# Folding camera quadcopter

**Who and why**
- For first-time flyers who want pictures of a garden, a beach or a birthday from a drone that travels in a day bag.
- We are a consumer brand. A contract maker builds it, and we sell it with our own 2.4 GHz remote.

**Volume and cost**
- 100,000 a year.
- Ex-works cost up to 30 US dollars without remote and case.

**Size and mass**
- Flying mass under 250 g, the limit for light registration rules.
- Packs by hand, without tools and with its rotors on, into our carry case: 150 x 115 x 70 mm inside.

**Flight**
- 12 minutes of hover on one charge.
- Thrust in level flight at least 1.3 times the weight at nominal voltage.
- Holds its place over a patterned floor indoors, without satellites.
- Motors last 50 flying hours.

**Camera**
- 720p picture sent to a phone.
- Aim moves from level to straight down on command, within 2 seconds, and stays put.

**Power**
- Removable 3.7 V nominal lithium pack, since we sell spares.
- Charges through a standard USB-C plug in under 2 hours.

**Use**
- Dry weather, indoors or in calm air.
- Stands on a hard floor with no lens touching it.
- A 1 m drop onto a wooden floor leaves it flyable.
- The owner can change a rotor blade with a small screwdriver.
- Dark body, with our blue visible from above.

**The maker**
- A contract maker of small electrical goods, with plastics, metal pressing, turning, die casting, board assembly and ultrasonic welding in house or nearby. It buys motors, cells, cameras, springs, bearings and fasteners from the usual trade suppliers.

# The design

**Twelve minutes from one cell**

I start from a flying mass of 155 g, an estimate that leaves plenty under 250 g. Each of four rotors then lifts 39 g, or 0.38 N. Hover power falls as the rotor grows, so I want the largest disc that still packs. With a 125 mm rotor the ideal power is 0.38 N x 3.6 m/s = 1.4 W. At about half efficiency that is 2.7 W at the shaft, or 3.7 mN m at 6,900 rpm.

A 4,000 rpm/V motor gives 2.4 mN m per ampere, so it needs 1.5 A. I count all of that as drawn from the pack, with no credit for the drivers' chopping, and add 0.8 A for the electronics, their converter's loss and the lamps: 6.8 A. Twelve minutes takes 1.36 Ah, and a 25 x 60 x 9 mm pouch cell holds 1.5 Ah. With 90 mm rotors the motors' share would rise by 125/90 to 8.3 A, and the cell would be empty in about ten minutes.

Small brushed motors with gears are cheaper, but their brushes would not last 50 hours at this load. I buy 1503 brushless outrunners and drive the rotors directly. Full throttle at 3.7 V is about 9,100 rpm, so thrust is (9,100/6,900)² = 1.7 times the weight. The drivers limit each motor to 3.3 A, 13.2 A in all, against 22 A from the cell.

**Four arms into one case**

Open, the rotor axes stand 187 mm apart in front, 183 mm behind and 144 mm lengthwise. That leaves 19 mm between the front and rear discs. A rigid frame would be over 300 mm wide, so the arms must fold.

If all four lay at one height, the front arms would reach 77 mm back from their pivots and the rear ones 79 mm forward, but the pivots are only 68 mm apart lengthwise. Laid end to end they would need a body longer than the case. Side by side, the extra 20 mm pods would make the bundle too wide. So I stack them. The front arms sit 23.5 mm above the rear ones. The rear rotors top out at 35 mm above the floor and the front arms' undersides are at 35.5 mm. Play at the pivots, 0.1 mm above and below each hub, can use up that gap, so I must try it on the first mouldings and raise the front arms if the blades rub. The front arms also carry the landing pegs, which hang down past the rear arms, so the rear pair folds first.

A one-piece propeller would stretch the packed length past 200 mm. Each blade therefore turns on its own post, 5 mm from the shaft. Spin straightens it, and in a crash it can swing back. One M1.6 screw holds each blade, and that is also how the owner changes it.

Each arm hub turns on a moulded post in a pocket between the body shells, and a wall of the pocket stops it open. The arm must not fold by itself: motor torque gives about 7 N mm at full throttle and the arm's own weight about 9 N mm. A steel ball plunger would do, but that is four bought parts to pay for. An acetal leaf, 1.3 mm thick on a 19 mm span, drops a nose into a 0.5 mm notch instead. Its rate is about 19 N/mm. Lifted 0.6 mm it presses with 11.6 N, and over a 50° flank at 5.4 mm radius, with some friction, it lets go at about 100 N mm. The arm starts to leave its seat at 35, twice both loads together; how much of that creep takes away is to be tested. A hand still folds the arm easily.

Five wires cross each fold. A foam pad pinches them in the arm. They then run round a sleeve that keeps them off the post, and end in one keyed plug with a loop of slack.

**A pack that slides out of the tail**

A belly door would need a latch and a hinge under the electronics. I slide the pack in from the tail instead, through a moulded tunnel that guides it onto two blade contacts and keeps all leads out of its way. A springy thumb tab on the case carries a 1 mm hook that catches behind an edge of the belly. The pack has its own protection and charging board, with a USB-C socket in its side that is reached once the pack is out.

The flight board lies above the tunnel. A rib on the tunnel's roof backs it under the power switch, so the board does not bend when the button is pressed.

**Aiming the camera**

A motor in the body with a linkage would take room beside the camera and add play. A 6 mm planetary gear motor fits inside the camera housing, on the tilt axis. The camera weighs about 7 g, so a few millimetres of imbalance is under 1 N mm, and the drive gives 10.

A position sensor would cost money and wires. I run the motor by eye, let its 699:1 gearing hold the aim, and put a friction clutch at its output. This is an O-ring squeezed from 1.5 to 1.25 mm between an acetal hub and the cheek. It should slip at about 15 N mm, below the 20 that the gearbox bears. Running into a stop or taking a knock then does no harm.

A second small camera looks down through the belly and gives the ground's drift for holding place. The video board that serves both cameras sits behind a vent. Hollow pegs under the front arms and two skids at the rear keep every lens off the floor.

**What the moulds ask**

There are 26 moulded designs. At an assumed 4,000 dollars a mould, 100,000 aircraft carry about one dollar each for tooling, so moulding wins wherever plastic will do. To hold that figure I place the openings at the joints. The arm pockets, battery mouth and lamp openings are notches in the rims of the body shells, and the camera's bearings are half bores in a carrier and its cap. These moulds just open and shut. Only the battery case needs two slides, for the gap behind its latch.

Structure is ABS, with 1.2 mm walls in the body and 1.0 mm in the arms. Blades are PA6, which bends where ABS would crack. The detent leaves and clutch hub are acetal, for spring and low wear. Lenses and arm windows are PC. The blue goes into a separate cover on the back, so no paint is needed.

**Putting it together**

The aircraft is built upside down in its upper shell. The top cover is screwed on from inside. Then come the button, flight board, lamp board, lenses and leaves. The finished arms go onto their posts in the open position and their plugs are pressed in. All sockets face the open side. The tunnel covers the rear of the flight board, and its four screws hold both; two more hold the board's front end.

The camera carrier is a unit of its own on the lower shell. Its two leads are plugged in while the halves are still apart, and four pivot screws then close the body. Blades and battery come last. Service goes the same way back, from four screws.

**Against the brief**

- Mass under 250 g: met, at an estimated 155 g. The finished pieces may bring it nearer 165 g.
- Case 150 x 115 x 70 mm: met, at about 133 x 103 x 59 mm with the blades laid along the arms. Loose blades must be tucked in by hand.
- 12 minutes of hover: to be tested. It needs 1.36 of 1.5 Ah on a cautious count, and more if the mass grows: 1.44 at 165 g.
- Thrust 1.3 times the weight: to be tested; the calculation leaves a small margin. The centre of mass lies about 8 mm ahead of the rotors' centre, so the front pair carries 56% and runs out first, at about 1.5 times the weight (1.7 x 50/56), or near 1.4 at 165 g. I accept this for a camera in the nose and a pack that slides out behind.
- Holding place indoors: to be tested.
- 50 motor hours: to be tested. There are no brushes to wear, only ball bearings.
- 720p to a phone: the camera module delivers it; the radio links to the phone and to your 2.4 GHz remote are to be tested.
- Level to straight down in 2 seconds: 1.5 s at 60°/s, between moulded stops. Speed and clutch grip are to be tested.
- Removable 3.7 V pack with USB-C: met. Under 2 hours: to be tested; 1.5 Ah at 1 A is 1.5 hours plus the taper. If that takes over half an hour, the charge board must give more current, within the cell's limit.
- Lenses off the floor: met. The lowest lens is 4 mm up, inside a bezel that ends at 3.4 mm.
- 1 m drop: to be tested.
- Blade change: met, one screw each.
- Dry use: met, without seals. Blue from above: met.
- 30 dollars: not costed; prices for the motors, boards, cameras and cell must be added up before release. Moulds almost without slides, moulded detents, the sensorless tilt and a single cell serve it.

design.py (build123d, millimetres) builds the pieces and their assembly, and ends with product, the parts list, where each made piece names the folder of its shop programs. Its other words: bodies: what moves as one, the first standing still; joins: how the copies of a body hold; joints: a tree, each at 0 in the pose drawn; stops: copies that meet at the end of a range; followers: pushed along until they touch; cables: drawn only; order: each copy with the way it comes from, and how far; show: about six seconds of the product at work; bends: pressed aside as the other moves; limbs: a latch, tab or flap that bends as part of its piece; yearly: how many are made in a year; spec: the ratings, loads, sizes and flows of such a product; drives: what moves each axis; tools: tool points with their payload; balances: it walks, flies, swims or balances. Part 1 of 3:

FILE: design.py
"""Folding camera quadcopter with four brushless rotors.

Pieces are drawn as the aircraft flies: x to its right, y forward, z up from the soles of its feet."""
import functools
import math

from build123d import *


# ---- Mouldings
WALL, SHELL = 1.1, 1.2           # small pieces, and the two halves of the body
DRAFT = math.tan(math.radians(1))
RIB = 1.2
PLAY = 0.1

# ---- Screws: thread-forming, 1.4 for shells and boards, 1.7 at the arm pivots
SCREW, PILOT, CLEAR, COUNTERBORE, BOSS = 1.4, 1.1, 1.6, 3.1, 3.2
PIVOT_SCREW, PIVOT_PILOT, PIVOT_CLEAR, PIVOT_COUNTERBORE = 1.7, 1.35, 1.9, 4.0

# ---- Arms. Their own frame: origin under the motor, x outboard, z = 0 on the underside
ARM_WALL, COVER, ARM_TOP, RIDGE, ROOT_RISE = 1.0, 1.8, 10.0, 2.5, 3.0
ARM_HALF, POD_R, HUB_R, HUB_SIDE = 5.7, 10.0, 5.4, -4.6
POD_NOSE = (4.8, 7.2)            # centre and radius of the pod's tip
STEP_AT, STEP_RUN, STEP_SLANT = -46.5, 5.0, 36
RIDGE_ENDS = (-57.0, -10.2)
ARM_SCREWS = [(10, 0), (-10.4, 3.1), (-10.4, -3.1), (-45.4, 0)]
ROOT_SCREW = (-66, -1.6)
SCREW_SEAT = 1.0
WINDOW_AT, WINDOW_L, WINDOW_W, DIMPLE_AT = -27.7, 17.4, 6.4, -16
LIGHT_L, LIGHT_W, LIGHT_PEGS, LIGHT_Z, THIN_BOARD = 22, 8.4, 9.0, 3.0, 0.8
LIGHT_PADS = (-4.5, 1.0)
GUARD_AT = (-3.2, 5.0)
PEG_BASE, PEG_TIP = (3.2, 3.6, 6.2), (4.2, 1.7, 3.0)       # centre, half length, half width
POST, POST_BORE, SLEEVE, LEAD_IN = 3.8, 4.0, 5.8, 0.4
WIRE_GATE = 2.2                  # height of the wires' way out of the hub
DETENT_DEPTH, DETENT_PRELOAD, DETENT_RAMP, DETENT_TIP = 0.5, 0.3, 50, 0.4
LEAF_T, LEAF_H, LEAF_MIDDLE, LEAF_SPAN, LEAF_GAP, LEAF_FLANGE = 1.3, 2.8, 6.4, 19, 0.5, 1.2      # heights at its ends and in the middle
LEAF_PRONG, PRONG_L = 15.3, 2.4      # inner face and length of the prongs that carry it
CLAMP_AT, CLAMP = (-60, -0.7), (3, 7.4)      # foam pad that pinches the leads
ARMS = {
    "front": dict(pivot=(24.2, 38.0), length=77.0, heading=22.5, z=35.5, fold=110, relief=1.2),
    "rear": dict(pivot=(24.4, -29.7), length=79.3, heading=-29.0, z=12.0, fold=115, relief=0),
}

# ---- Motors, size 1503, from the top of the pod
BELL_D, BELL_FOOT, BELL_TOP, BELL_DECK, BELL_WALL = 18.4, 0.8, 7.8, 0.9, 0.5
MOTOR_BASE_D, MOTOR_BASE_H, MOTOR_PCD, SHAFT = 13.6, 1.8, 9.6, 2.0
STATOR_D, STATOR_Z, STATOR_H, TUBE_D, AIR_GAP = 15.0, 2.8, 3.0, 6.2, 0.2
BEARING_D, BEARING_W, BEARING_Z = 5.0, 2.0, (0.2, 4.2)
SLOTS, POLES, CLIP_Z = 9, 12, -0.55
KV, WINDING_OHMS, SHUNT_OHMS, MOTOR_LIMIT = 4000, 0.2, 0.02, 3.3      # rpm a volt, between two phases, in its driver, amperes
BLADE_OFFSET, BLADE_POST, BLADE_POST_H = 5.0, 2.9, 4.4

# ---- Blades: distance from the hinge, leading edge, trailing edge, pitch angle, thickness
BLADE_ROWS = [(1.9, 1.9, -1.9, 10, 1.7), (6.5, 3.3, -4.2, 17, 1.25), (12, 5.2, -6.9, 19, 1.0), (18, 6.1, -8.2, 17.5, 0.9), (26, 6.1, -8.2, 15, 0.85),
              (36, 5.2, -7.0, 12.5, 0.8), (46, 4.0, -5.0, 10.5, 0.75), (57.4, 2.4, -2.5, 9, 0.7)]
BLADE_HUB_D, BLADE_HUB_H, BLADE_Z, BLADE_EDGE = 6.2, 4.2, 2.9, 0.4

# ---- Body
HEIGHT, WAIST, BELLY = 58.7, 18.0, 8.0
TAIL_SEAM = ARMS["rear"]["z"] + ARM_TOP + PLAY
NOSE_SEAM = ARMS["front"]["z"] + ARM_TOP + PLAY
SEAM_RAMP = (-13.0, 17.0)
TAIL, CHIN, CHIN_Z, BREAST = -46.4, 31.0, 19.7, 54.0
HAUNCH = [(12, -10.2, 0.5), (30.3, -24.0, 3), (29.8, -33.6, 3), (15.4, TAIL, 1.5)]
WING = [(13, 13.6, 0.5), (29.2, 32.4, 3), (29.2, 48, 30), (28.4, 66, 2), (22, 72, 2)]
TAIL_SLOPE = [(-40.6, 7.3), (-42.5, 9.0), (-44.5, 12.5), (TAIL, TAIL_SEAM)]
# The back: y, half width of the crown, its height at the edge and in the middle, slope of the flanks
BACK_ROWS = [(-48, 12.2, 43.3, 44.0, 40), (-28, 13.0, 47.2, 47.9, 38), (-8, 13.8, 50.8, 51.5, 36), (12, 14.6, 54.1, 54.8, 33),
             (32, 16.2, 56.2, 57.0, 29), (52, 20.0, 56.4, 57.5, 25), (64, 23.0, 55.3, 56.3, 25), (76, 24.0, 51.5, 52.0, 25)]
LAMP_X, LAMP_HALF, LAMP_Z, NOSE = 17.9, 9.5, (39.6, 55.3), 80.5
LENS_W, LENS_Z, LAMP_BOARD = 13.0, (42.1, 51.5), (51.2, 7, 68.2, 46.5)      # board: width, height, y, z; the pods' outer walls stop its ends
LAMP_RIB_X, LAMP_SLOT_END = (17.8, 19.2), 20.0      # the slotted ribs that carry the board
SKID_X, SKID_W, SKID_FOOT, SKID_ROOT = 17.3, 2.8, (-33.8, -25.9), (-38.8, -18.4)
LENS_FLANGE, LENS_RIM = (NOSE - 3.2, NOSE - 1.8), 0.6
LOUVRES, LOUVRE_PITCH = 4, 3.4
SHOULDER_PANEL, PANEL_RISE = [(13, 22, 0), (16.4, 22, 0), (22.4, 32.6, 6), (24.4, 45, 20), (24.4, 59.5, 0), (13, 59.5, 0)], 0.4
FLANK_BEAD, FLANK_NOTCH = (-13.6, 1.8), (-9.8, -3.8)
TOP_COVER = [(12.2, -38.6, 2), (13.6, -12, 20), (14.4, 10, 20), (15.2, 38, 40), (19.5, 56, 20), (23.6, 65.5, 0.6), (11, 61.8, 20)]
COVER_SCREWS = [(0, -27, 41.6), (0, 47, 50.4)]      # with the level of the head's seat
COVER_GROOVES, COVER_PANEL = (29.4, 31.8), (5.5, 48.7)
BUTTON_Y, BUTTON_Z, BUTTON_D = 14.0, 51.0, 7.0
BUTTON_H, BUTTON_SLOPE, BUTTON_KEY = 4.7, 8, 1.2      # its face follows the cover, 0.4 under it
BUTTON_GAP, SWITCH_STROKE = 0.3, 0.25      # the gap keeps the mouldings' tolerances off the switch

# ---- Flight board
FLIGHT_X, FLIGHT_Y, FLIGHT_Z, FLIGHT_T = 14.7, (-28.0, 58.0), 37.0, 1.0
FLIGHT_SCREWS = [(s * 11.5, y) for y in (54.5, BUTTON_Y, -24.5) for s in (1, -1)]
TUNNEL_SCREWS = FLIGHT_SCREWS[2:]      # these hold the battery tunnel too
SWITCH_W, SWITCH_H, PLUNGER_H = 5.2, 0.8, 0.7
RADIO_PAD, SUPPLY_Y = (-5.8, -26.2), 31.2
BAROMETER_AT, BAROMETER, BAROMETER_PAD = (-8.4, 8.4), (2.6, 2.3, 1.0), (5, 5, 3)      # the sensor's place and room, and the foam over it
# All sockets are underneath, and face the open side while the aircraft is built.
# Arms and lamps: Molex Pico-EZmate, pressed on from above, leads along the board. Video and tilt: JST SH, top entry
ARM_SOCKET_X, ARM_SOCKET_Y, LAMP_SOCKET = 9.7, {"front": 40.0, "rear": -10.5}, (5.8, 54.9)
TILT_SOCKET, VIDEO_SOCKET = (-4.0, 49.2), (3.3, 49.2)
EZMATE_H, EZMATE_REACH, EZMATE_PITCH, SH_H, SH_PITCH = 1.6, 2.6, 1.2, 6.3, 1.0      # heights with the plug in

# ---- Camera carrier and belly
CARRIER_Z, CARRIER_FLOOR, CARRIER_REAR, CARRIER_FRONT = 5.0, 1.6, 2.6, 51.0
TILT_Y, TILT_Z, CHEEK_R, CHEEK_X = 72.8, 18.5, 6.5, (19.0, 27.3)
# The fork: y, inner x, outer x, depth under the tilt axis, height over it
FORK_ROWS = [(47.5, 9.5, 17.2, 13.4, 0.9), (51.5, 11.6, 18.2, 13.2, 0.9), (56, 15.2, 21.2, 11.0, 1.4), (62, 18.4, 25.8, 7.8, 5.2),
             (66, *CHEEK_X, CHEEK_R, CHEEK_R), (TILT_Y, *CHEEK_X, CHEEK_R, CHEEK_R)]
CARRIER_SCREW = (14.1, 49.8)
BEZEL_X, BEZEL_Y, BEZEL_D, BEZEL_Z = 8.3, 42.6, 11.2, 3.4
VENT_PITCH, VENT_ROWS, VENT_FIELD = 3.65, (14.8, 23.0, 31.3), (6.6, 40.0)
ANTENNA_AT = (7.6, 4.9)
VIDEO_X, VIDEO_Y, VIDEO_Z, VIDEO_SCREWS = 11.8, (6.4, 29.4), 10.0, [(9.2, 26.8), (-9.2, 9.0)]
VIDEO_PADS, ANTENNA_PAD, NOSE_FLEX, BELLY_FLEX = (9.6, 20.0), (8.0, 8.0), (0, 26.4), (-8.0, 26.4)
HATCH_X, HATCH_Y, HATCH_Z, HATCH_SCREW = 15.8, (-31.6, 2.4), (6.0, 4.2), (0, -22.6)
HATCH_RECESS = [(3.0, -30.9, 0.4), (11.8, -30.9, 0.4), (9.4, -6.2, 2), (1.7, -3.6, 1.2)]

# ---- Nose camera, about its tilt axis
CAMERA_X, CAMERA_Y, CAMERA_Z, CAMERA_NOSE, LENS_UP = 14.9, 5.5, (-9.0, 10.5), 9.4, 1.0
DISC_D, COLLAR_D, JOURNAL_D, CAMERA_SCREWS = 14.0, 11.0, 7.0, [(11.6, 7.2), (-11.6, 7.2)]
GEARBOX_X, TILT_SHAFT_END, TILT_FLATS = (-13.6, -6.6), -24.2, 1.4
CLUTCH_X, CLUTCH_D, CLUTCH_SEAT, CLUTCH_RING = (-23.2, -21.0), 4.1, 6.6, (4, 1.5)      # hub, and its seat for an O-ring 4 x 1.5
STOP_X, STOP_R, STOP_T = (21.2, 23.0), (2.1, 3.8), 1.7      # the lug on the right journal that ends the tilt
CHEEK_SCREW, CHEEK_SEAT = (23.0, 65.8), 1.1

# ---- Battery
PACK_X, PACK_Z, PACK_FRONT, PACK_SPLIT, PACK_WALL = 13.9, (12.5, 30.0), 29.0, 25.5, 1.0
CELL, CELL_REAR, CELL_SWELL = (25, 60, 9), -39.5, 0.9
TAB_X, TAB_FRONT, TAB_SLOT = 8.2, -34.2, (4.6, -37.9)
TONGUE_X, HOOK_Y, HOOK_DEPTH, HOOK_PLAY, LATCH_ROOT, LATCH_LIFT = 3.0, -28.0, 1.0, 0.4, (-40.4, 7.9), 6
FLOOR_CROWN = 0.13      # the draft of the floor behind the latch
CHARGE_X, CHARGE_Y = PACK_X - PACK_WALL - PLAY, (2.0, 27.8)
USB_MOUTH, USB_Y = PACK_X - PLAY, 12.0      # USB Type-C: a plug latches with the mouth at most 0.3 under the case's face
CHARGE_LAMP, CHARGE_LAMP_HOLE = (4.0, 8.0), 1.5
CELL_PADS, THERMISTOR_PADS = (6.7, 22.6), ((-9.6, 8.0), (-9.6, 6.2))
PLUG_X, PLUG_Y, CONTACT_X, CONTACT_Z, CONTACT_L = 5.5, (PACK_FRONT + PLAY, 34.6), 2.5, 27.2, 5.1

# ---- Battery tunnel
TUNNEL_X, TUNNEL_ROOF, TUNNEL_WALL, TUNNEL_REAR = PACK_X + PLAY, PACK_Z[1] + 0.15, 1.0, -43.0
TUNNEL_RIM = [(-18, 13.0), (-10, 22.5)]      # its sides are deep where the rear arms' leads pass
TUNNEL_FLARE = (2.5, 0.6)


# ---- Outlines and drafted solids

def both_sides(half):
    """The whole of an outline whose right half is listed from the tail to the nose."""
    return [*half, *((-x, y, r) for x, y, r in reversed(half))]


def chain(turns):
    """A closed wire from turns (start, middle, end), joined by straight lines."""
    edges = []
    for (start, middle, end), following in zip(turns, turns[1:] + turns[:1]):
        if middle is not None:
            edges.append(Edge.make_three_point_arc(start, middle, end))
        edges.append(Edge.make_line(end, following[0]))
    return Wire(edges)


def corners(points, inset=0.0):
    """A polygon of corners (x, y, radius), with its sides moved in by inset."""
    spots = [Vector(p[0], p[1]) for p in points]
    hand = math.copysign(1, sum(a.cross(b).Z for a, b in zip(spots, spots[1:] + spots[:1])))
    turns = []
    for k, here in enumerate(spots):
        a, b = (here - spots[k - 1]).normalized(), (spots[(k + 1) % len(spots)] - here).normalized()
        tip = here + Vector(-a.Y - b.Y, a.X + b.X) * (hand * inset / (1 + a.dot(b)))
        if len(points[k]) < 3 or not points[k][2]:
            turns.append((tip, None, tip))
            continue
        angle = math.atan2(a.cross(b).Z, a.dot(b)) * hand
        radius = max(points[k][2] - math.copysign(1, angle) * inset, 0.3)
        back = radius * math.tan(abs(angle) / 2)
        turns.append((tip - a * back, tip + (b - a).normalized() * (radius / math.cos(angle / 2) - radius), tip + b * back))
    return chain(turns)


def tangent(a, b):
    """The outward normal's angle on the straight from circle a to circle b (x, y, radius; hollow curves negative)."""
    return math.atan2(b[1] - a[1], b[0] - a[0]) - math.acos((a[2] - b[2]) / math.dist(a[:2], b[:2]))


def belt(circles, inset=0.0):
    """An outline that runs anticlockwise round circles, moved in by inset."""
    turns = []
    for k, (x, y, r) in enumerate(circles):
        start, end = tangent(circles[k - 1], circles[k]), tangent(circles[k], circles[(k + 1) % len(circles)])
        sweep = (end - start) % math.tau if r > 0 else -((start - end) % math.tau)
        turns.append(tuple(Vector(x + (r - inset) * math.cos(t), y + (r - inset) * math.sin(t)) for t in (start, start + sweep / 2, end)))
    return chain(turns)


def stack(points, levels, outline=corners, plane=Plane.XY, ruled=True):
    """A loft of one outline through levels (height, inset)."""
    return Solid.make_loft([outline(points, inset).moved(Location(plane.offset(z))) for z, inset in levels], ruled)


def drafted(points, root, tip, inset=0.0, draft=DRAFT, **how):
    """An outline drawn from root to tip, narrowing by the draft."""
    return stack(points, [(root, inset), (tip, inset + draft * abs(tip - root))], **how)


def oblong(x0, x1, y0, y1, r=0.0):
    return [(x0, y0, r), (x1, y0, r), (x1, y1, r), (x0, y1, r)]


def pad(x0, x1, y0, y1, root, tip, r=0.0, draft=0.6 * DRAFT, **how):
    """A drafted rib or pocket, of the given size at its root."""
    return drafted(oblong(x0, x1, y0, y1, r), root, tip, draft=draft, **how)


def brick(x0, x1, y0, y1, z0, z1):
    return Solid.make_box(abs(x1 - x0), abs(y1 - y0), abs(z1 - z0), Plane((min(x0, x1), min(y0, y1), min(z0, z1))))


def pin(x, y, root, tip, d, draft=0.6 * DRAFT, plane=Plane.XY):
    """A drafted boss or core pin, d across at its tip."""
    way = Plane(plane.from_local_coords((x, y, root)), x_dir=plane.x_dir, z_dir=plane.z_dir * math.copysign(1, tip - root))
    length = abs(tip - root)
    return Solid.make_cone(d / 2 + draft * length, d / 2, length, way) if draft else Solid.make_cylinder(d / 2, length, way)


def across(profile, inset=0.0, half=45.0):
    """A side profile (y, z), drawn across the aircraft."""
    return stack(profile, [(-half, inset), (half, inset)], plane=Plane.YZ)


def inner_levels(levels, wall):
    """The levels (height, inset) of the room inside a wall; they run from the closed end to the rim."""
    way = math.copysign(1, levels[-1][0] - levels[0][0])
    spots = [Vector(levels[0][0] * way, levels[0][1] + 1), *(Vector(z * way, inset) for z, inset in levels)]
    sides = [(b - a).normalized() for a, b in zip(spots, spots[1:])]
    moved = [p + Vector(-a.Y - b.Y, a.X + b.X) * (wall / (1 + a.dot(b))) for p, a, b in zip(spots[1:], sides, sides[1:] + sides[-1:])]
    return [(p.X * way, p.Y) for p in moved]


def pair(*shapes):
    """Shapes of the right side, and their twins on the left."""
    return [*shapes, *(s.mirror(Plane.YZ) for s in shapes)]


def united(first, *others):
    return first.fuse(*others).solid()


def trimmed(shape, *limits):
    """What lies inside all the limits."""
    for limit in limits:
        shape = Compound(shape.intersect(limit).solids())
    return shape


def polar(r, angle, about=(0, 0)):
    return about[0] + r * math.cos(math.radians(angle)), about[1] + r * math.sin(math.radians(angle))


FRONTWARD = Plane(origin=(0, 0, 0), x_dir=(-1, 0, 0), z_dir=(0, 1, 0))      # sections across the aircraft: (-x, z), stacked along y


# ---- Arms

def arm_outline(end):
    hub = (-ARMS[end]["length"], HUB_SIDE, HUB_R)
    neck, nose = 9.0, (POD_NOSE[0], 0, POD_NOSE[1])
    return [hub, (hub[0] + 18.5, -ARM_HALF - 30, -30), (-12.6, -ARM_HALF - 0.2 - neck, -neck), (0, 0, POD_R), nose, (0, 0, POD_R),
            (-12.6, ARM_HALF + 0.2 + neck, -neck), (-53, ARM_HALF - 0.3 - 60, 60)]


def under_step(lift):
    """All that lies below the arm's cranked underside, when this is raised by lift."""
    run = STEP_RUN
    profile = [(-90, -60), (90, -60), (90, lift), (0, lift), (-run, lift + ROOT_RISE), (-90, lift + ROOT_RISE)]
    return stack(profile, [(-90, 0), (90, 0)], plane=Plane.XZ).moved(Pos(STEP_AT + lift / 4, 0) * Rot(0, 0, STEP_SLANT))


def arm_skin(end, wall=0.0):
    """The upper shell's outside, or the room inside a wall."""
    ridge = [(RIDGE_ENDS[0], -ARM_HALF + 0.4, 1), (RIDGE_ENDS[1], -ARM_HALF + 0.4, 1), (RIDGE_ENDS[1], ARM_HALF - 0.6, 1), (RIDGE_ENDS[0], ARM_HALF - 0.8, 1)]
    crest = [(RIDGE_ENDS[0] + 3.5, -ARM_HALF + 2, 1), (RIDGE_ENDS[1] - 2.5, -ARM_HALF + 2, 1), (RIDGE_ENDS[1] - 2.5, ARM_HALF - 2.1, 1), (RIDGE_ENDS[0] + 3.5, ARM_HALF - 2.2, 1)]
    top = ARM_TOP - wall
    levels = [(COVER - 1, wall - DRAFT), (top - 0.4, wall + (top - 0.4 - COVER) * DRAFT), (top, wall + 0.35)]
    hump = Solid.make_loft([corners(ridge, wall * 1.05).moved(Pos(0, 0, top)), corners(crest, wall * 0.6).moved(Pos(0, 0, top + RIDGE))], True)
    return united(stack(arm_outline(end), levels, belt), hump)


def detent_angles(end):
    """Where the detent leaf meets the hub, open and folded, in the arm's frame."""
    opened = 180 - abs(ARMS[end]["heading"])
    return opened, opened + ARMS[end]["fold"]


def detent_nose(preload=0.0):
    """The outline of a notch, from the leaf's face; with preload, that of the free leaf's nose."""
    height, tip = LEAF_GAP + DETENT_DEPTH + preload, DETENT_TIP / 2
    foot = tip + height / math.tan(math.radians(DETENT_RAMP))
    return [(0, -foot, 0), (height, -tip, 0.3), (height, tip, 0.3), (0, foot, 0)]


def wire_gate(end):
    """The sector in which the wires leave the hub."""
    hub, (opened, folded) = (-ARMS[end]["length"], HUB_SIDE), detent_angles(end)
    edge = [polar(9, opened - 32 + (folded - opened + 44) * k / 3, hub) for k in range(4)]
    return drafted([hub, *edge], COVER + ROOT_RISE - 1, COVER + ROOT_RISE + WIRE_GATE)


def motor_screws():
    return [polar(MOTOR_PCD / 2, 120 * k) for k in range(3)]


@functools.cache
def arm_shell(end):
    hub, roof, seat = (-ARMS[end]["length"], HUB_SIDE), ARM_TOP - ARM_WALL, COVER + ROOT_RISE
    with BuildPart() as shell:
        add(arm_skin(end))
        add(arm_skin(end, ARM_WALL), mode=Mode.SUBTRACT)
        # Screw bosses and the pegs that hold the light board
        add([pin(x, y, roof + 0.3, 1, BOSS) for x, y in [*ARM_SCREWS[:3], ROOT_SCREW]]
            + [pin(*ARM_SCREWS[3], roof + RIDGE + 0.3, 1, BOSS)]
            + [pad(x - 0.9, x + 0.9, *sorted((y * 1.3, y * 1.87)), roof + 0.3, 1) for x, y in ARM_SCREWS[1:3]]
            + [pin(WINDOW_AT + s * LIGHT_PEGS, 0, roof + RIDGE + 0.3, LIGHT_Z + THIN_BOARD, 2.0) for s in (1, -1)])
        add([pin(WINDOW_AT + s * LIGHT_PEGS, 0, LIGHT_Z + 1, LIGHT_Z + 0.1, 1.05, 0) for s in (1, -1)])
        add([under_step(COVER), wire_gate(end)], mode=Mode.SUBTRACT)
        # The sleeve goes down to the cover and keeps the leads off the pivot post; a rib backs each detent notch
        backing = pad(SLEEVE / 2 - 0.4, HUB_R - 0.7, -0.8, 0.8, roof + 0.3, seat + WIRE_GATE + PLAY)
        add([pin(*hub, roof + 0.3, seat, SLEEVE, 0.52 * DRAFT), *(backing.moved(Pos(hub) * Rot(0, 0, angle)) for angle in detent_angles(end))])
        add([pin(*hub, ARM_TOP + 1, seat - 1, POST_BORE, 0), pin(*hub, ARM_TOP + PLAY, ARM_TOP - LEAD_IN, POST_BORE - 0.2, 1)], mode=Mode.SUBTRACT)
        add([pin(x, y, 0, SCREW_SEAT + 6, PILOT, 0.5 * DRAFT) for x, y in ARM_SCREWS] + [pin(*ROOT_SCREW, 0, roof, PILOT, 0.5 * DRAFT)], mode=Mode.SUBTRACT)
        # Detent notches, and the motor's screw, shaft and lead holes
        notch = stack(detent_nose(), [(COVER + ROOT_RISE, 0), (ARM_TOP + 1, 0)])
        add([notch.moved(Pos(polar(HUB_R + LEAF_GAP, angle, hub)) * Rot(0, 0, angle + 180)) for angle in detent_angles(end)], mode=Mode.SUBTRACT)
        with BuildSketch(Plane.XY.offset(roof - 1.5)):
            Circle(2.6)
            with Locations(*motor_screws()):
                Circle(CLEAR / 2)
            with Locations((-6.6, 0)):
                SlotOverall(3.6, 2.4, rotation=90)
        extrude(amount=4, mode=Mode.SUBTRACT)
    return shell.part


def peg_section(z, wall=0.0):
    share = -z / ARMS["front"]["z"]
    x, long, wide = (a + (b - a) * share for a, b in zip(PEG_BASE, PEG_TIP))
    return Wire.make_ellipse(wide - wall, long - wall, Plane((x, 0, z), x_dir=(0, 1, 0), z_dir=(0, 0, 1)))


def peg_room():
    return Solid.make_loft([peg_section(COVER + 0.5, 1.15), peg_section(-28, 1.15)], True)


def post_lead_in(end):
    """The chamfer by which the pivot post enters the cover."""
    seat = COVER + ROOT_RISE
    return pin(-ARMS[end]["length"], HUB_SIDE, seat + PLAY, seat - LEAD_IN, POST_BORE - 0.2, 1)


@functools.cache
def arm_cover(end):
    hub, foot = (-ARMS[end]["length"], HUB_SIDE), -ARMS["front"]["z"]
    guards = [(GUARD_AT[0], s * GUARD_AT[1]) for s in (1, -1)]
    with BuildPart() as cover:
        add(stack(arm_outline(end), [(0, 0.45), (0.45, 0.04), (COVER + ROOT_RISE + 1, -0.03)], belt))
        add(under_step(COVER), mode=Mode.INTERSECT)
        add(under_step(0), mode=Mode.SUBTRACT)
        # Lugs for a propeller guard, and the lips that locate the cover in the pod
        add([pad(x - 0.6, x + 2.2, y - 1.6, y + 1.6, 0.2, -1.5, 0.4, draft=0.12) for x, y in guards])
        with BuildSketch(Plane.XY.offset(COVER)):
            Circle(POD_R - ARM_WALL - PLAY)
            Circle(POD_R - ARM_WALL - PLAY - 0.9, mode=Mode.SUBTRACT)
            Rectangle(6, 2 * POD_R, mode=Mode.INTERSECT)
        extrude(amount=1)
        if end == "front":
            add(Solid.make_loft([peg_section(0.2), peg_section(foot)], True))
            add([peg_room(), Solid.make_loft([peg_section(foot - 0.1, 0.7), peg_section(foot + 0.5, 0.8)], True)], mode=Mode.SUBTRACT)
        with BuildSketch(Plane.XY.offset(-2)):
            with Locations((WINDOW_AT, 0)):
                SlotOverall(WINDOW_L, WINDOW_W)
            with Locations(*ARM_SCREWS, ROOT_SCREW):
                Circle(CLEAR / 2)
            with Locations(hub):
                Circle(POST_BORE / 2)
            with Locations(*[(x - 1.6, y) for x, y in guards]):
                RectangleRounded(1.8, 3.6, 0.4)
        extrude(amount=8, mode=Mode.SUBTRACT)
        add([pin(x, y, -1, SCREW_SEAT, COUNTERBORE) for x, y in ARM_SCREWS]
            + [pin(*ROOT_SCREW, 0, ROOT_RISE + SCREW_SEAT, COUNTERBORE), pin(DIMPLE_AT, 0, -0.1, 0.6, 1.3, 0.6), post_lead_in(end)], mode=Mode.SUBTRACT)
    return cover.part


def other_hand(part):
    with BuildPart() as twin:
        add(part)
        mirror(about=Plane.XZ, mode=Mode.REPLACE)
    return twin.part


def make_front_right_arm():
    return arm_shell("front")


def make_front_left_arm():
    return other_hand(arm_shell("front"))


def make_rear_left_arm():
    return arm_shell("rear")


def make_rear_right_arm():
    return other_hand(arm_shell("rear"))


def make_front_right_cover():
    return arm_cover("front")


def make_front_left_cover():
    return other_hand(arm_cover("front"))


def make_rear_left_cover():
    return arm_cover("rear")


def make_rear_right_cover():
    return other_hand(arm_cover("rear"))


def make_arm_window():
    reach = (WINDOW_L - WINDOW_W) / 2
    pane = [(reach, 0, WINDOW_W / 2 - PLAY), (-reach, 0, WINDOW_W / 2 - PLAY)]
    with BuildPart() as window:
        add(stack(pane, [(-0.3, 0.9), (0.1, 0.1), (COVER, 0)], belt))
        with BuildSketch(Plane.XY.offset(COVER)):      # flange
            RectangleRounded(LIGHT_L, LIGHT_W, 2)
        extrude(amount=LIGHT_Z - COVER)
        add(drafted(pane, LIGHT_Z, 0.9, 1.2, outline=belt), mode=Mode.SUBTRACT)
    return window.part


def make_arm_light_board():
    with BuildPart() as board:
        with BuildSketch():
            RectangleRounded(LIGHT_L, LIGHT_W, 1)
            with GridLocations(2 * LIGHT_PEGS, 0, 2, 1):
                Circle(0.6, mode=Mode.SUBTRACT)
        extrude(amount=THIN_BOARD)
    return board.part


def make_lead_clamp():
    """As it sits in the arm, dented by the leads."""
    with BuildPart() as clamp:
        Box(*CLAMP, ARM_TOP - ARM_WALL - COVER - ROOT_RISE, align=(Align.CENTER, Align.CENTER, Align.MIN))
        with Locations((0, -CLAMP[1] / 2, 0)):
            Box(CLAMP[0], 1.7, WIRE_GATE, align=(Align.CENTER, Align.MIN, Align.MIN), mode=Mode.SUBTRACT)
    return clamp.part


def make_detent_leaf():
    """It lies in the slots of two ribs, face at x = 0, with its two flanges between them; it is highest where it is bent most, and takes 19 N a millimetre.

    Drawn free. With the pivot's play taken up and the hub's draft, the notch lifts it by 0.2 (3.9 N) and the hub by 0.6 (11.6 N, 1.1% strain).
    The arm leaves its seat at 35 N mm and breaks out at 100, against 7 from the motor's torque and 9 from its own weight.
    """
    reach, nose = LEAF_SPAN / 2, detent_nose(DETENT_PRELOAD)
    side = [(reach + RIB, 0), (reach + RIB, LEAF_H), (reach - 0.6, LEAF_H), (1.5, LEAF_MIDDLE)]
    tip = nose[1][0]
    with BuildPart() as leaf:
        with BuildSketch(Plane.YZ):
            Polygon(*side, *((-y, z) for y, z in reversed(side)), align=None)
        extrude(amount=-LEAF_T)
        with BuildSketch(Plane.XY):
            add(Face(corners(nose)))
            with GridLocations(0, LEAF_SPAN - LEAF_FLANGE - 1.5 * PLAY, 1, 2):
                Rectangle(LEAF_T + 0.9, LEAF_FLANGE, align=(Align.MAX, Align.CENTER))
        extrude(amount=LEAF_H)
        # The hub pushes the nose aside by this ramp as the arm goes onto its post
        with BuildSketch(Plane.XZ):
            Polygon((tip - 0.7, -0.1), (tip + 0.1, -0.1), (tip + 0.1, 1.1), align=None)
        extrude(amount=2, both=True, mode=Mode.SUBTRACT)
    return leaf.part


# ---- Rotors

def blade_section(row, below=0.0):
    """A cambered section. With below: the part of the mould under the camber line."""
    x, lead, trail, pitch, thick = row
    slope, camber = math.tan(math.radians(pitch)), 0.035 * (lead - trail)
    at = lambda y, up: Vector(x, y, BLADE_Z + slope * (y - (lead + trail) / 2) + up - camber / 2)
    middle = (lead + trail) / 2
    if below:
        rim = [at(trail, 0), at(trail, 0) - Vector(0, below + trail, 0), Vector(x, -below, -below), Vector(x, below, -below), at(lead, 0) + Vector(0, below - lead, 0), at(lead, 0)]
        return Wire([Edge.make_three_point_arc(at(lead, 0), at(middle, camber), at(trail, 0)), *map(Edge.make_line, rim, rim[1:])])
    edge = BLADE_EDGE / 2
    return Wire([Edge.make_three_point_arc(at(lead, edge), at(middle, camber + thick / 2), at(trail, edge)), Edge.make_line(at(trail, edge), at(trail, -edge)),
                 Edge.make_three_point_arc(at(trail, -edge), at(middle, camber - thick / 2), at(lead, -edge)), Edge.make_line(at(lead, -edge), at(lead, edge))])


@functools.cache
def make_blade_b():
    """Turns anticlockwise, seen from above in flight."""
    with BuildPart() as blade:
        add(Solid.make_loft([blade_section(row) for row in BLADE_ROWS]))
        with BuildSketch(Plane.XZ):
            Polygon((0, 0), (BLADE_HUB_D / 2 - 0.1, 0), (BLADE_HUB_D / 2, 1.5), (BLADE_HUB_D / 2, BLADE_HUB_H - 0.2), (BLADE_HUB_D / 2 - 0.2, BLADE_HUB_H), (0, BLADE_HUB_H), align=None)
        revolve(axis=Axis.Z)
        add(pin(0, 0, -0.1, BLADE_HUB_H + 0.1, BLADE_POST + 0.16, 0.5 * DRAFT), mode=Mode.SUBTRACT)
    return blade.part


def make_blade_a():
    return other_hand(make_blade_b())


def make_motor_base():
    with BuildPart() as base:
        with BuildSketch():
            Circle(MOTOR_BASE_D / 2)
            with Locations(*motor_screws()):
                Circle(SCREW / 2, mode=Mode.SUBTRACT)
            with Locations((-6.6, 0)):
                Rectangle(4.4, 3.6, mode=Mode.SUBTRACT)
        extrude(amount=MOTOR_BASE_H)
        Cylinder(TUBE_D / 2, BEARING_Z[1] + BEARING_W, align=(Align.CENTER, Align.CENTER, Align.MIN))
        add([pin(0, 0, -1, BEARING_Z[0] + BEARING_W, BEARING_D, 0), pin(0, 0, BEARING_Z[1], 9, BEARING_D, 0), pin(0, 0, 0, 9, BEARING_D - 1, 0)], mode=Mode.SUBTRACT)
    return base.part


def make_stator_core():
    with BuildPart() as core:
        with BuildSketch():
            Circle(STATOR_D / 2)
            Circle(STATOR_D / 2 - 0.6, mode=Mode.SUBTRACT)
            with PolarLocations(STATOR_D / 2, SLOTS, 180 / SLOTS):
                Rectangle(2, 1.2, mode=Mode.SUBTRACT)
            with PolarLocations(5.2, SLOTS):
                Rectangle(3.8, 1.2)
            Circle(TUBE_D / 2 + 0.8)
            Circle(TUBE_D / 2, mode=Mode.SUBTRACT)
        extrude(amount=STATOR_H)
    return core.part


def make_stator_winding():
    with BuildPart() as coil:
        with BuildSketch(Plane.YZ.offset(4.2)):
            with Locations((0, STATOR_H / 2)):
                RectangleRounded(2.7, STATOR_H + 1.5, 1.0)
                Rectangle(1.2, STATOR_H, mode=Mode.SUBTRACT)
        extrude(amount=2.45)
    with BuildPart() as winding:
        with PolarLocations(0, SLOTS):
            add(coil.part)
        with BuildSketch(Plane.XY.offset(-0.65)):      # the links from coil to coil
            Circle(4.7)
            Circle(4.0, mode=Mode.SUBTRACT)
        extrude(amount=0.5)
    return winding.part


def make_motor_bearing():
    with BuildPart() as bearing:
        Cylinder(BEARING_D / 2, BEARING_W, align=(Align.CENTER, Align.CENTER, Align.MIN))
        Cylinder(SHAFT / 2 + 0.02, 3 * BEARING_W, mode=Mode.SUBTRACT)
    return bearing.part


def make_motor_bell():
    outer, inner, lip = BELL_D / 2, BELL_D / 2 - BELL_WALL, BELL_D / 2 - 1.1
    with BuildPart() as bell:
        with BuildSketch(Plane.XZ):
            Polygon((inner, BELL_FOOT), (outer, BELL_FOOT), (outer, BELL_TOP - 0.4), (outer - 0.4, BELL_TOP), (lip, BELL_TOP), (lip, BELL_TOP - BELL_DECK), (inner, BELL_TOP - BELL_DECK), align=None)
        revolve(axis=Axis.Z)
    return bell.part


def make_bell_hub():
    deck = BELL_TOP - BELL_DECK
    with BuildPart() as bell:
        with BuildSketch(Plane.XY.offset(deck)):
            Circle(BELL_D / 2 - 1.1)
        extrude(amount=BELL_DECK)
        add([pin(s * BLADE_OFFSET, 0, BELL_TOP, BELL_TOP + BLADE_POST_H, BLADE_POST, 0) for s in (1, -1)] + [pin(0, 0, BEARING_Z[1] + BEARING_W + 0.05, deck, 3.0, 0)])
        with BuildSketch(Plane.XY.offset(deck)):
            for start in (55, 235):
                with PolarLocations(5.3, 3, start, 70, endpoint=True):
                    SlotOverall(4.4, 2.0)
        extrude(amount=BELL_DECK, mode=Mode.SUBTRACT)
        add([pin(0, 0, 0, BELL_TOP, SHAFT, 0)] + [pin(s * BLADE_OFFSET, 0, BELL_TOP, BELL_TOP + BLADE_POST_H, 1.6, 0) for s in (1, -1)], mode=Mode.SUBTRACT)
    return bell.part


def make_magnet_ring():
    with BuildPart() as ring:
        with BuildSketch():
            Circle(BELL_D / 2 - BELL_WALL)
            Circle(STATOR_D / 2 + AIR_GAP, mode=Mode.SUBTRACT)
            with PolarLocations(STATOR_D / 2 + AIR_GAP, POLES):
                Rectangle(1.4, 0.6, mode=Mode.SUBTRACT)
        extrude(amount=STATOR_H + 0.6)
    return ring.part


def make_motor_shaft():
    with BuildPart() as shaft:
        add([pin(0, 0, CLIP_Z + 0.45, BELL_TOP, SHAFT, 0), pin(0, 0, CLIP_Z, 0, 1.5, 0), pin(0, 0, CLIP_Z - 0.6, CLIP_Z, SHAFT, 0)])
    return shaft.part


def make_shaft_clip():
    with BuildPart() as clip:
        with BuildSketch():
            Circle(2)
            Circle(0.75, mode=Mode.SUBTRACT)
            Polygon((0.3, -0.55), (2.5, -1.0), (2.5, 1.0), (0.3, 0.55), align=None, mode=Mode.SUBTRACT)
        extrude(amount=0.4)
    return clip.part


def make_thrust_washer():
    with BuildPart() as washer:
        with BuildSketch():
            Circle(1.5)
            Circle(SHAFT / 2 + 0.02, mode=Mode.SUBTRACT)
        extrude(amount=0.3)
    return washer.part


def cross_head_screw(d, length, head, height, point=0.0):
    with BuildPart() as screw:
        with BuildSketch(Plane.XZ):
            Polygon((0, -length), (0.15 if point else d / 2, -length), *([(d / 2, point - length)] if point else []), (d / 2, 0), (head / 2, 0), (head / 2, height), (0, height), align=None)
        revolve(axis=Axis.Z)
        fillet(screw.edges().sort_by(Axis.Z)[-1], 0.4 * height)
        for plane in (Plane.XZ, Plane.YZ):
            with BuildSketch(plane):
                Polygon((-0.2 * d, 0.2 * height), (0.2 * d, 0.2 * height), (0.6 * d, height), (-0.6 * d, height), align=None)
            extrude(amount=0.14 * d, both=True, mode=Mode.SUBTRACT)
    return screw.part


def make_tapping_screw(d, length):
    return cross_head_screw(d, length, 1.9 * d, 0.75 * d, 0.8 * d)


def make_motor_screw():
    return cross_head_screw(SCREW, 2.5, 2.6, 0.8)


def make_blade_screw():
    return cross_head_screw(1.6, 3, 4.2, 0.7)


# ---- Body

def under_seam():
    """All that lies below the joint of the two body shells."""
    return across([(-90, -40), (120, -40), (120, NOSE_SEAM), (SEAM_RAMP[1], NOSE_SEAM), (SEAM_RAMP[0], TAIL_SEAM), (-90, TAIL_SEAM)], half=80)


def lamp_pod(wall=0.0):
    """The right one of the two barrels on the nose."""
    def section(y, shrink):
        x0, x1, (z0, z1), lean = -LAMP_X - LAMP_HALF, -LAMP_X + LAMP_HALF, LAMP_Z, 0.5
        points = [(x0 + lean, z0, 5.2), (x1 - lean, z0, 5.2), (x1, NOSE_SEAM, 0), (x1 - lean, z1, 7.4), (x0 + lean, z1, 7.4), (x0, NOSE_SEAM, 0)]
        return corners(points, wall + shrink).moved(Location(FRONTWARD.offset(y)))
    barrel = Solid.make_loft([section(60, 0), section(NOSE - 6, 0.15), section(NOSE + 1, 0.9)], True)
    return trimmed(barrel, across([(50, 30), (NOSE - 1, 30), (NOSE, NOSE_SEAM), (NOSE - 1.2, 62), (50, 62)], wall))


def lower_tub(wall=0.0):
    gain = (NOSE_SEAM - TAIL_SEAM) * DRAFT
    plan = both_sides([(WAIST + gain, -30, 1), (WAIST + gain, SEAM_RAMP[0], 0), (WAIST, SEAM_RAMP[1], 0), (WAIST, BREAST, 2.5)])
    levels = [(BELLY, 2.4), (BELLY + 2, (NOSE_SEAM - BELLY - 2) * DRAFT), (NOSE_SEAM + 2, -2 * DRAFT)]
    haunch = [(BELLY, 2.5), (BELLY + 2.4, (TAIL_SEAM - BELLY - 2.4) * DRAFT), (TAIL_SEAM + 2, -2 * DRAFT)]
    if wall:
        levels, haunch = inner_levels(levels, wall), inner_levels(haunch, wall)
    side = [(-38, 5), (CHIN - 0.4, 5), (CHIN + 1.2, CHIN_Z), (90, CHIN_Z), (90, 70), (TAIL - 8, 70), (TAIL - 0.4, TAIL_SEAM + 2), *TAIL_SLOPE[2::-1]]
    return trimmed(united(stack(plan, levels), stack(both_sides(HAUNCH)[::-1], haunch)), across(side, wall))


def lower_wing(wall=0.0):
    """The underside of the front shoulders and the nose."""
    rim = NOSE_SEAM - 7.6
    levels = [(33.0, 7.6), (33.6, 4.9), (34.8, 2.5), (36.3, 0.9), (rim, 7.6 * DRAFT), (NOSE_SEAM + 2, -2 * DRAFT)]
    if wall:
        levels = inner_levels(levels, wall)
    return united(stack(both_sides(WING), levels[:-1], ruled=False), stack(both_sides(WING), levels[-2:]))


@functools.cache
def lower_skin(wall=0.0):
    return united(lower_tub(wall), lower_wing(wall), *pair(lamp_pod(wall).solid()))


@functools.cache
def back(sink=0.0):
    """All that lies under the curved back, when this is lowered by sink."""
    sections = []
    for y, crown, edge, top, slope in BACK_ROWS:
        fall = math.tan(math.radians(slope))
        x, z = crown - sink * fall / 2, edge - sink
        rim = [(-x, y, z), (-34, y, z - (34 - x) * fall), (-34, y, 15), (34, y, 15), (34, y, z - (34 - x) * fall), (x, y, z)]
        sections.append(Wire([Edge.make_three_point_arc(rim[-1], (0, y, top - sink), rim[0]), *map(Edge.make_line, rim, rim[1:])]))
    return Solid.make_loft(sections)


def upper_haunch(wall=0.0):
    roof = stack([(-34, 10), (34, 10), (34, 28), (WAIST - 2, 35.8), (2 - WAIST, 35.8), (-34, 28)], [(-60, 1.35 * wall), (0, 1.35 * wall)], plane=FRONTWARD)
    levels = [(TAIL_SEAM - 2, wall - 2 * DRAFT), (28.6 - wall / 3, wall + (6.5 - wall / 3) * DRAFT), (37, wall * 1.05 + 2.4)]
    return trimmed(stack(both_sides(HAUNCH), levels), roof).solid()


@functools.cache
def upper_skin(wall=0.0):
    gain = (NOSE_SEAM - TAIL_SEAM) * DRAFT
    spine = both_sides([(HAUNCH[-1][0] - 0.6, TAIL + 0.15, 1.5), (WAIST, TAIL + 3.2, 2), (WAIST, SEAM_RAMP[0], 0), (WAIST + gain, SEAM_RAMP[1], 0), (WAIST + gain, 40, 0)])
    side = [(TAIL - 2, 10), (90, 10), (90, 70), (TAIL + 14, 70), (TAIL - 2, 29)]
    walls = united(drafted(spine, TAIL_SEAM - 2, 62, wall - 2 * DRAFT), drafted(both_sides(WING), NOSE_SEAM - 2, 62, wall - 2 * DRAFT))
    return united(trimmed(walls, back(wall), across(side, wall)).solid(), upper_haunch(wall), *pair(lamp_pod(wall).solid()))


def arm_place(end, side):
    """Where an open arm stands; side is 1 on the right."""
    arm = ARMS[end]
    heading = arm["heading"] if side > 0 else 180 - arm["heading"]
    return Pos(side * arm["pivot"][0], arm["pivot"][1], arm["z"]) * Rot(0, 0, heading) * Pos(arm["length"], -HUB_SIDE * hand(end, side))


def hand(end, side):
    """1 for the B arms, whose rotors turn anticlockwise, -1 for the A arms."""
    return side if end == "front" else -side


def arm_pocket(end):
    """The slot in which the right arm swings; its two ends are the stops."""
    arm, outline, turn = ARMS[end], arm_outline(end), hand(end, 1)
    stop_open, stop_folded = math.degrees(tangent(outline[-1], outline[0])), math.degrees(tangent(outline[0], outline[1])) - arm["fold"] - arm["relief"]
    at = lambda r, angle, about=arm["pivot"]: polar(r, arm["heading"] + turn * angle, about)
    a, b = at(HUB_R + 0.03, stop_open), at(HUB_R + 0.03, stop_folded)
    points = [a, at(22, stop_open - 90, a), at(30, (stop_open + stop_folded) / 2), at(22, stop_folded + 90, b), b]
    floor, seat = arm["z"] + ROOT_RISE - PLAY, arm["z"] + ROOT_RISE + COVER
    return stack(points, [(floor, (seat - floor) * DRAFT), (seat + 6, -6 * DRAFT)])


def open_stop(end):
    """The rib behind the front or rear end of the slot, on which the open arm bears."""
    arm, outline, turn = ARMS[end], arm_outline(end), hand(end, 1)
    normal = math.degrees(tangent(outline[-1], outline[0]))
    at = lambda out, along: polar(along, arm["heading"] + turn * (normal - 90), polar(HUB_R + out, arm["heading"] + turn * normal, arm["pivot"]))
    return drafted([at(-0.3, 4), at(-0.3, 14), at(1.5, 14), at(1.5, 4)], arm["z"] + ARM_TOP + PLAY, arm["z"] - 4, draft=-0.52 * DRAFT)


def leaf_face(end):
    return ARMS[end]["pivot"][0] - HUB_R - LEAF_GAP


def leaf_ribs(end):
    """The y of the two ribs that carry a detent leaf; the first is on the side of the open stop."""
    return [ARMS[end]["pivot"][1] + s * hand(end, 1) * (LEAF_SPAN + RIB) / 2 for s in (1, -1)]


def leaf_foot(end):
    return ARMS[end]["z"] + ARM_TOP - LEAF_H


def leaf_holder(end):
    """Two forked ribs that hang in the upper body, and the wall that ties them together."""
    face, middle, seam, grow = leaf_face(end), ARMS[end]["pivot"][1], ARMS[end]["z"] + ARM_TOP + PLAY, -0.52 * DRAFT
    first, last = sorted(leaf_ribs(end))
    parts = [drafted(oblong(face + 0.3, face + 0.3 + RIB, first, last), seam + 0.3, 60, draft=grow)]
    for y, way in ((first, -1), (last, 1)):
        near, far, heel = y - way * RIB / 2, y + way * RIB / 2, middle + way * (LEAF_SPAN / 2 + PRONG_L)
        back_of_leaf = face - LEAF_T - 0.3
        fork_plan = [(LEAF_PRONG, near), (32, near), (32, far), (back_of_leaf, far), (back_of_leaf, heel), (LEAF_PRONG, heel)]
        over_arm = drafted(oblong(face + 1.4, 40, y - 3, y + 3), leaf_foot(end) - 1, seam + 0.3)
        parts.append(drafted(fork_plan, leaf_foot(end), 60, draft=grow).cut(over_arm).solid())
    return parts


def leaf_slots(end):
    return [brick(leaf_face(end) - LEAF_T - 0.02, leaf_face(end) + 0.18, y - 1, y + 1, leaf_foot(end) - 1, leaf_foot(end) + LEAF_H + PLAY) for y in leaf_ribs(end)]


def lens_ribs(way):
    """They stand close behind both ends of a lens's flange: way is 1 in the upper body, -1 in the lower."""
    y = LENS_FLANGE[0] - PLAY
    plans = [oblong(LAMP_X + s * (LENS_W / 2 - 1), LAMP_X + s * (LAMP_HALF + 1), y - RIB, y) for s in (1, -1)]
    ribs = [stack(plan, [(NOSE_SEAM + way * PLAY, 0.3), (NOSE_SEAM + way * 0.9, 0.05), (NOSE_SEAM + way * 10, 0.05 - 4.8 * DRAFT)]) for plan in plans]
    return [trimmed(rib, lamp_pod(SHELL / 2)).solid() for rib in ribs]


def lens_outline():
    return oblong(-LAMP_X - LENS_W / 2, -LAMP_X + LENS_W / 2, *LENS_Z, 3.4)


def lamp_opening():
    return stack(lens_outline(), [(NOSE - 2.2, 0), (NOSE + 2, 0)], plane=FRONTWARD)


def battery_mouth():
    lean, half = 8 * DRAFT, PACK_X + 0.25
    points = [(-half, PACK_Z[0] - 0.2), (half, PACK_Z[0] - 0.2), (half + lean, TAIL_SEAM), (half, PACK_Z[1] + 0.2), (-half, PACK_Z[1] + 0.2), (-half - lean, TAIL_SEAM)]
    return stack(points, [(TAIL - 4, 0), (TAIL + 5.5, 0)], plane=FRONTWARD)

def tab_outline(gap=0.0):
    x, y = TAB_X + gap, TAB_FRONT + gap
    return [(-x, -50, 0), (x, -50, 0), (x, y - 3.6, 0), (x - 1.5, y - 3.3, 0), (0, y + 2.3, 7), (1.5 - x, y - 3.3, 0), (-x, y - 3.6, 0)]


def tab_notch():
    return drafted(tab_outline(0.4), BELLY - 2, PACK_Z[0] + 1)


def belly_windows():
    """For the video board, the leads that go up through the chin, and the battery's hook."""
    return [pad(-VIDEO_X - 0.6, VIDEO_X + 0.6, VIDEO_Y[0] - 2.4, CHIN + 3, BELLY - 1, PACK_Z[0] - 0.3, 1),
            pad(-6, 6, 42, 47, CHIN_Z - 1, CHIN_Z + SHELL + 0.5, 1.5), pad(-3.4, 3.4, HOOK_Y - HOOK_PLAY, HOOK_Y + 3.4, BELLY - 1, BELLY + SHELL + 0.5, 0.4)]


def make_lower_body():
    floor, inside = BELLY + SHELL, lower_skin(SHELL / 2)
    with BuildPart() as body:
        add(lower_skin())
        add(lower_skin(SHELL), mode=Mode.SUBTRACT)
        add(under_seam(), mode=Mode.INTERSECT)
        # Skids, and the pad round the battery's thumb tab
        skid = [oblong(SKID_X - SKID_W / 2 + lean, SKID_X + SKID_W / 2 - lean, *ends, 0.5) for lean, ends in ((0, SKID_ROOT), (0.25, SKID_FOOT))]
        add(pair(Solid.make_loft([corners(skid[0]).moved(Pos(0, 0, BELLY + 0.3)), corners(skid[1])], True)))
        add(pad(-HATCH_X + 0.3, HATCH_X - 0.3, TAIL_SLOPE[0][0] - 0.5, HATCH_Y[0] - 0.2, BELLY + 0.3, TAIL_SLOPE[0][1], draft=0.4))
        # Beads where the rear shoulders meet the flanks, and the notch in the right bilge
        add(pair(pin(WAIST - 0.1, FLANK_BEAD[0], TAIL_SEAM - 0.3, BELLY + 2.6, FLANK_BEAD[1] - 0.3, 0.8 * DRAFT)))
        add(brick(HATCH_X + 0.3, WAIST + 2, *FLANK_NOTCH, BELLY - 1, BELLY + 4).cut(lower_tub().moved(Pos(0, 0, 0.4))), mode=Mode.SUBTRACT)
        # Inside: pivot bosses, ribs that close the leaves' slots, battery rails, slots for the lamp board
        ribs = []
        for end, arm in ARMS.items():
            top, inner = leaf_foot(end) - PLAY, LEAF_PRONG + 0.2
            ribs += [pin(*arm["pivot"], arm["z"] - 4, arm["z"] + ROOT_RISE - PLAY, 6.4), open_stop(end)]
            ribs += [drafted(oblong(inner, outer, y - RIB / 2, y + RIB / 2), top, BELLY, draft=-0.52 * DRAFT) for y, outer in zip(leaf_ribs(end), (25 if end == "rear" else leaf_face(end) + 1.4, leaf_face(end) + 1.4))]
        ribs.append(pad(WAIST - 1.1, WAIST + 0.3, leaf_ribs("front")[0] - 3, leaf_ribs("front")[0] + 4, 32, NOSE_SEAM - LEAF_H - 0.4, draft=0.5 * DRAFT))
        ramp = across([(0, 0), (40, 0), (40, 20), (1 + 3 * (20 - PACK_Z[0] + 0.8), 20), (0, PACK_Z[0] - 1.2)])
        ribs.append(trimmed(pad(VIDEO_X + 0.75, VIDEO_X + 2.05, 1, PACK_FRONT, BELLY, PACK_Z[0] - PLAY), ramp).solid())
        ribs.append(pad(10.35, 11.65, TAIL, VIDEO_Y[0] - 3.5, BELLY, PACK_Z[0] - PLAY))
        ribs.append(pad(*LAMP_RIB_X, LAMP_BOARD[2] - 1.6, LAMP_BOARD[2] + 2.4, 32, NOSE_SEAM - 0.5))
        add([s for rib in ribs for s in pair(*trimmed(rib, inside).solids())])
        add(pair(pin(*CARRIER_SCREW, CHIN_Z + 0.5, CHIN_Z + 7, BOSS + 0.2), *lens_ribs(-1)) + [pin(*HATCH_SCREW, floor - 0.5, PACK_Z[0] - 0.4, BOSS)])
        # Ribs on the breast, behind the camera
        add(pair(pad(10.8, 12.2, BREAST - 1, BREAST + 4, 33.5, CHIN_Z + 5, draft=0.012)))
        add(pair(arm_pocket("front"), arm_pocket("rear"), lamp_opening()) + [battery_mouth()], mode=Mode.SUBTRACT)
        add([tab_notch(), *belly_windows()], mode=Mode.SUBTRACT)
        cuts = [pin(*CARRIER_SCREW, CHIN_Z - 1, CHIN_Z + 6.2, PILOT, 0.5 * DRAFT),
                pad(0, LAMP_SLOT_END, LAMP_BOARD[2] - 0.1, LAMP_BOARD[2] + THIN_BOARD + 0.1, NOSE_SEAM, LAMP_BOARD[3] - LAMP_BOARD[1] / 2, draft=0),
                pin(HATCH_X - 2.6, HATCH_Y[1] - 3, BELLY - 1, floor + 0.2, 1.7, 0)]
        for arm in ARMS.values():
            seat = arm["z"] + ROOT_RISE - PLAY
            cuts += [pin(*arm["pivot"], seat - 9, seat - 2, PIVOT_COUNTERBORE), pin(*arm["pivot"], seat - 3, seat, PIVOT_CLEAR, 0), pin(*arm["pivot"], seat + 1, seat - 0.6, POST + 0.1, 0.1)]
        for cut in cuts:
            add(pair(cut), mode=Mode.SUBTRACT)
        add(pin(*HATCH_SCREW, BELLY - 1, PACK_Z[0], PILOT, 0.5 * DRAFT), mode=Mode.SUBTRACT)
    return body.part


def cover_sockets(wall=0.0):
    """Wells in the upper body for the top cover's bosses."""
    return [pin(x, y, 60, seat + 1 - wall, BOSS + 0.4 + 2 * wall, 0.7 * DRAFT) for x, y, seat in COVER_SCREWS]


def button_keyway():
    return brick(-BUTTON_KEY / 2 - 0.15, BUTTON_KEY / 2 + 0.15, BUTTON_Y + BUTTON_D / 2, BUTTON_Y + BUTTON_D, BUTTON_Z - 1, BUTTON_Z + 2.2)


def pivot_post(arm):
    tip = arm["z"] + ROOT_RISE - PLAY - 0.6
    with BuildPart() as post:
        add(pin(*arm["pivot"], arm["z"] + ARM_TOP + 1, tip, POST - 0.05, 0.5 * DRAFT))
        chamfer(post.edges().sort_by(Axis.Z)[0], LEAD_IN)
    return post.part


def make_upper_body():
    inside, board_top = upper_skin(SHELL / 2), FLIGHT_Z + FLIGHT_T
    with BuildPart() as body:
        add(upper_skin())
        add([upper_skin(SHELL), under_seam()], mode=Mode.SUBTRACT)
        # Louvres on the rear shoulders
        for k in range(LOUVRES):
            y = -24.2 - k * LOUVRE_PITCH
            reach = (25.5, 27.2, 27.0, 25.0)[k]
            add(pair(trimmed(pad(WAIST + 1.2, reach, y - 0.8, y + 0.8, 38, 28, draft=0.02).cut(upper_haunch().moved(Pos(0, 0, -0.45))), upper_haunch().moved(Pos(0, 0, 0.5))).solid()), mode=Mode.SUBTRACT)
        # Raised panels on the front shoulders, beside the top cover
        panel = drafted(SHOULDER_PANEL, 48, 60).cut(cover_plan(2 * PLAY)).solid()
        add(pair(trimmed(panel, back(-PANEL_RISE)).solid().cut(back(SHELL / 2)).solid()))
        # Inside: pivot posts, board posts, the leaves' holders, seats for the tunnel, ribs behind the lenses, the button's guide
        add([trimmed(pin(x, y, 60, board_top, BOSS + 0.2, 0.5 * DRAFT), back(SHELL / 2)) for x, y in FLIGHT_SCREWS])
        hanging = []
        for end, arm in ARMS.items():
            seam = arm["z"] + ARM_TOP + PLAY
            hanging += [pin(*arm["pivot"], seam + 14, seam, 4.6)]
            holder = united(*leaf_holder(end))
            # Below the seam the forks hang free inside the lower body
            add(pair(trimmed(holder, upper_skin(SHELL / 2).fuse(brick(14, 21, arm["pivot"][1] - 13, arm["pivot"][1] + 13, seam - 4, seam))).solid().cut(*leaf_slots(end)).solid()))
        y = leaf_ribs("rear")[0]
        hanging.append(drafted(oblong(10, WAIST - 2, y - WALL / 2, y + WALL / 2), TUNNEL_ROOF + TUNNEL_WALL, 50, draft=-0.52 * DRAFT))
        hanging.append(pad(*LAMP_RIB_X, LAMP_BOARD[2] - 1.6, LAMP_BOARD[2] + 2.4, 57, LAMP_BOARD[3] + LAMP_BOARD[1] / 2 - 1.5))
        for feature in hanging:
            add(pair(*trimmed(feature, inside).solids()))
        add([trimmed(s, inside) for s in [*cover_sockets(1.0), pin(0, BUTTON_Y, 60, BUTTON_Z, BUTTON_D + 2.2)]])
        add(pair(*(pivot_post(arm) for arm in ARMS.values()), *lens_ribs(1)))
        add([*pair(lamp_opening()), battery_mouth(), *cover_sockets(), pin(0, BUTTON_Y, 60, 50, BUTTON_D + 0.3, 0.5 * DRAFT), button_keyway()], mode=Mode.SUBTRACT)
        add([pin(x, y, board_top - 1, board_top + 5, PILOT, 0.5 * DRAFT) for x, y in FLIGHT_SCREWS] + [pin(x, y, seat - 1, seat + 2, CLEAR, 0) for x, y, seat in COVER_SCREWS]
            + [s for arm in ARMS.values() for s in pair(pin(*arm["pivot"], arm["z"], arm["z"] + 10, PIVOT_PILOT, 0.5 * DRAFT))]
            + pair(brick(10, LAMP_SLOT_END, LAMP_BOARD[2] - 0.1, LAMP_BOARD[2] + THIN_BOARD + 0.1, 46, LAMP_BOARD[3] + LAMP_BOARD[1] / 2 + PLAY)), mode=Mode.SUBTRACT)
    return body.part


def cover_plan(gap=0.0):
    return drafted(both_sides(TOP_COVER), 42, 62, -0.15 - gap)


def make_top_cover():
    with BuildPart() as cover:
        add(trimmed(back(-1.1), cover_plan()))
        add(back(-0.05), mode=Mode.SUBTRACT)
        add([trimmed(pin(x, y, 60, seat + 1, BOSS), back(-0.5)) for x, y, seat in COVER_SCREWS])      # bosses
        add([pad(-9.4, 9.4, y - 0.5, y + 0.5, 60, 50, 0.4, draft=0).cut(back(-0.75)).solid() for y in COVER_GROOVES], mode=Mode.SUBTRACT)
        x, y = COVER_PANEL
        seam = pad(-x - 0.3, x + 0.3, y - 0.3, 70, 60, 50, 0.8, draft=0).cut(pad(0.3 - x, x - 0.3, y + 0.3, 71, 61, 49, 0.3, draft=0))
        add(seam.cut(back(-0.85)).solid(), mode=Mode.SUBTRACT)
        add([pin(0, BUTTON_Y, 50, 60, BUTTON_D + 0.3, 0)] + [pin(x, y, seat, seat + 5.6, PILOT, 0.5 * DRAFT) for x, y, seat in COVER_SCREWS], mode=Mode.SUBTRACT)
    return cover.part


def make_power_button():
    """Its flange, under the guide in the upper body, is at z = 0."""
    reach = BUTTON_Z - FLIGHT_Z - FLIGHT_T - SWITCH_H - PLUNGER_H - BUTTON_GAP
    with BuildPart() as button:
        add([pin(0, 0, 0, BUTTON_H + 1, BUTTON_D - 0.1), pin(0, 0, 0, -1, BUTTON_D + 1.8, 0)])
        split(bisect_by=Plane(Pos(0, 0, BUTTON_H) * Rot(BUTTON_SLOPE, 0, 0)), keep=Keep.BOTTOM)
        fillet(button.faces().sort_by(Axis.Z)[-1].edges(), 0.4)
        ceiling = BUTTON_H - 1.4
        add(pin(0, 0, -1.1, ceiling, BUTTON_D - 2.4), mode=Mode.SUBTRACT)
        # A stem of two crossed ribs, and the key that keeps the face in line with the cover
        rib = Solid.make_loft([corners(oblong(-x, x, -y, y)).moved(Pos(0, 0, z)) for x, y, z in ((2.9, 0.75, ceiling + 0.1), (2.8, 0.7, -1), (2.3, 0.55, -reach))], True)
        add([rib, rib.rotate(Axis.Z, 90), pad(-BUTTON_KEY / 2, BUTTON_KEY / 2, BUTTON_D / 2 - 0.4, BUTTON_D / 2 + 0.8, -0.1, 2)])
    return button.part


def make_lamp_lens():
    """Looks along z; the flange's back is at z = 0."""
    outline = oblong(-LENS_W / 2, LENS_W / 2, LENS_Z[0] - sum(LENS_Z) / 2, LENS_Z[1] - sum(LENS_Z) / 2, 3.4)
    flange = LENS_FLANGE[1] - LENS_FLANGE[0]
    with BuildPart() as lens:
        add([stack(outline, [(0, -LENS_RIM), (flange, -LENS_RIM)]), stack(outline, [(flange, PLAY), (2.4, PLAY + 0.05), (2.7, 0.7)])])
        add(drafted(outline, 0, 1.5, 1.3), mode=Mode.SUBTRACT)
    return lens.part


def flat_board(x0, x1, y0, y1, thickness, holes=(), d=CLEAR):
    with BuildPart() as board:
        with BuildSketch():
            with Locations(((x0 + x1) / 2, (y0 + y1) / 2)):
                RectangleRounded(x1 - x0, y1 - y0, 1)
            if holes:
                with Locations(*holes):
                    Circle(d / 2, mode=Mode.SUBTRACT)
        extrude(amount=thickness)
    return board.part


def make_flight_board():
    return flat_board(-FLIGHT_X, FLIGHT_X, *FLIGHT_Y, FLIGHT_T, FLIGHT_SCREWS)


def make_video_board():
    return flat_board(-VIDEO_X, VIDEO_X, *VIDEO_Y, THIN_BOARD, VIDEO_SCREWS)


def make_lamp_board():
    return flat_board(-LAMP_BOARD[0] / 2, LAMP_BOARD[0] / 2, -LAMP_BOARD[1] / 2, LAMP_BOARD[1] / 2, THIN_BOARD)


def make_charge_board():
    return flat_board(-CHARGE_X, CHARGE_X, *CHARGE_Y, THIN_BOARD)
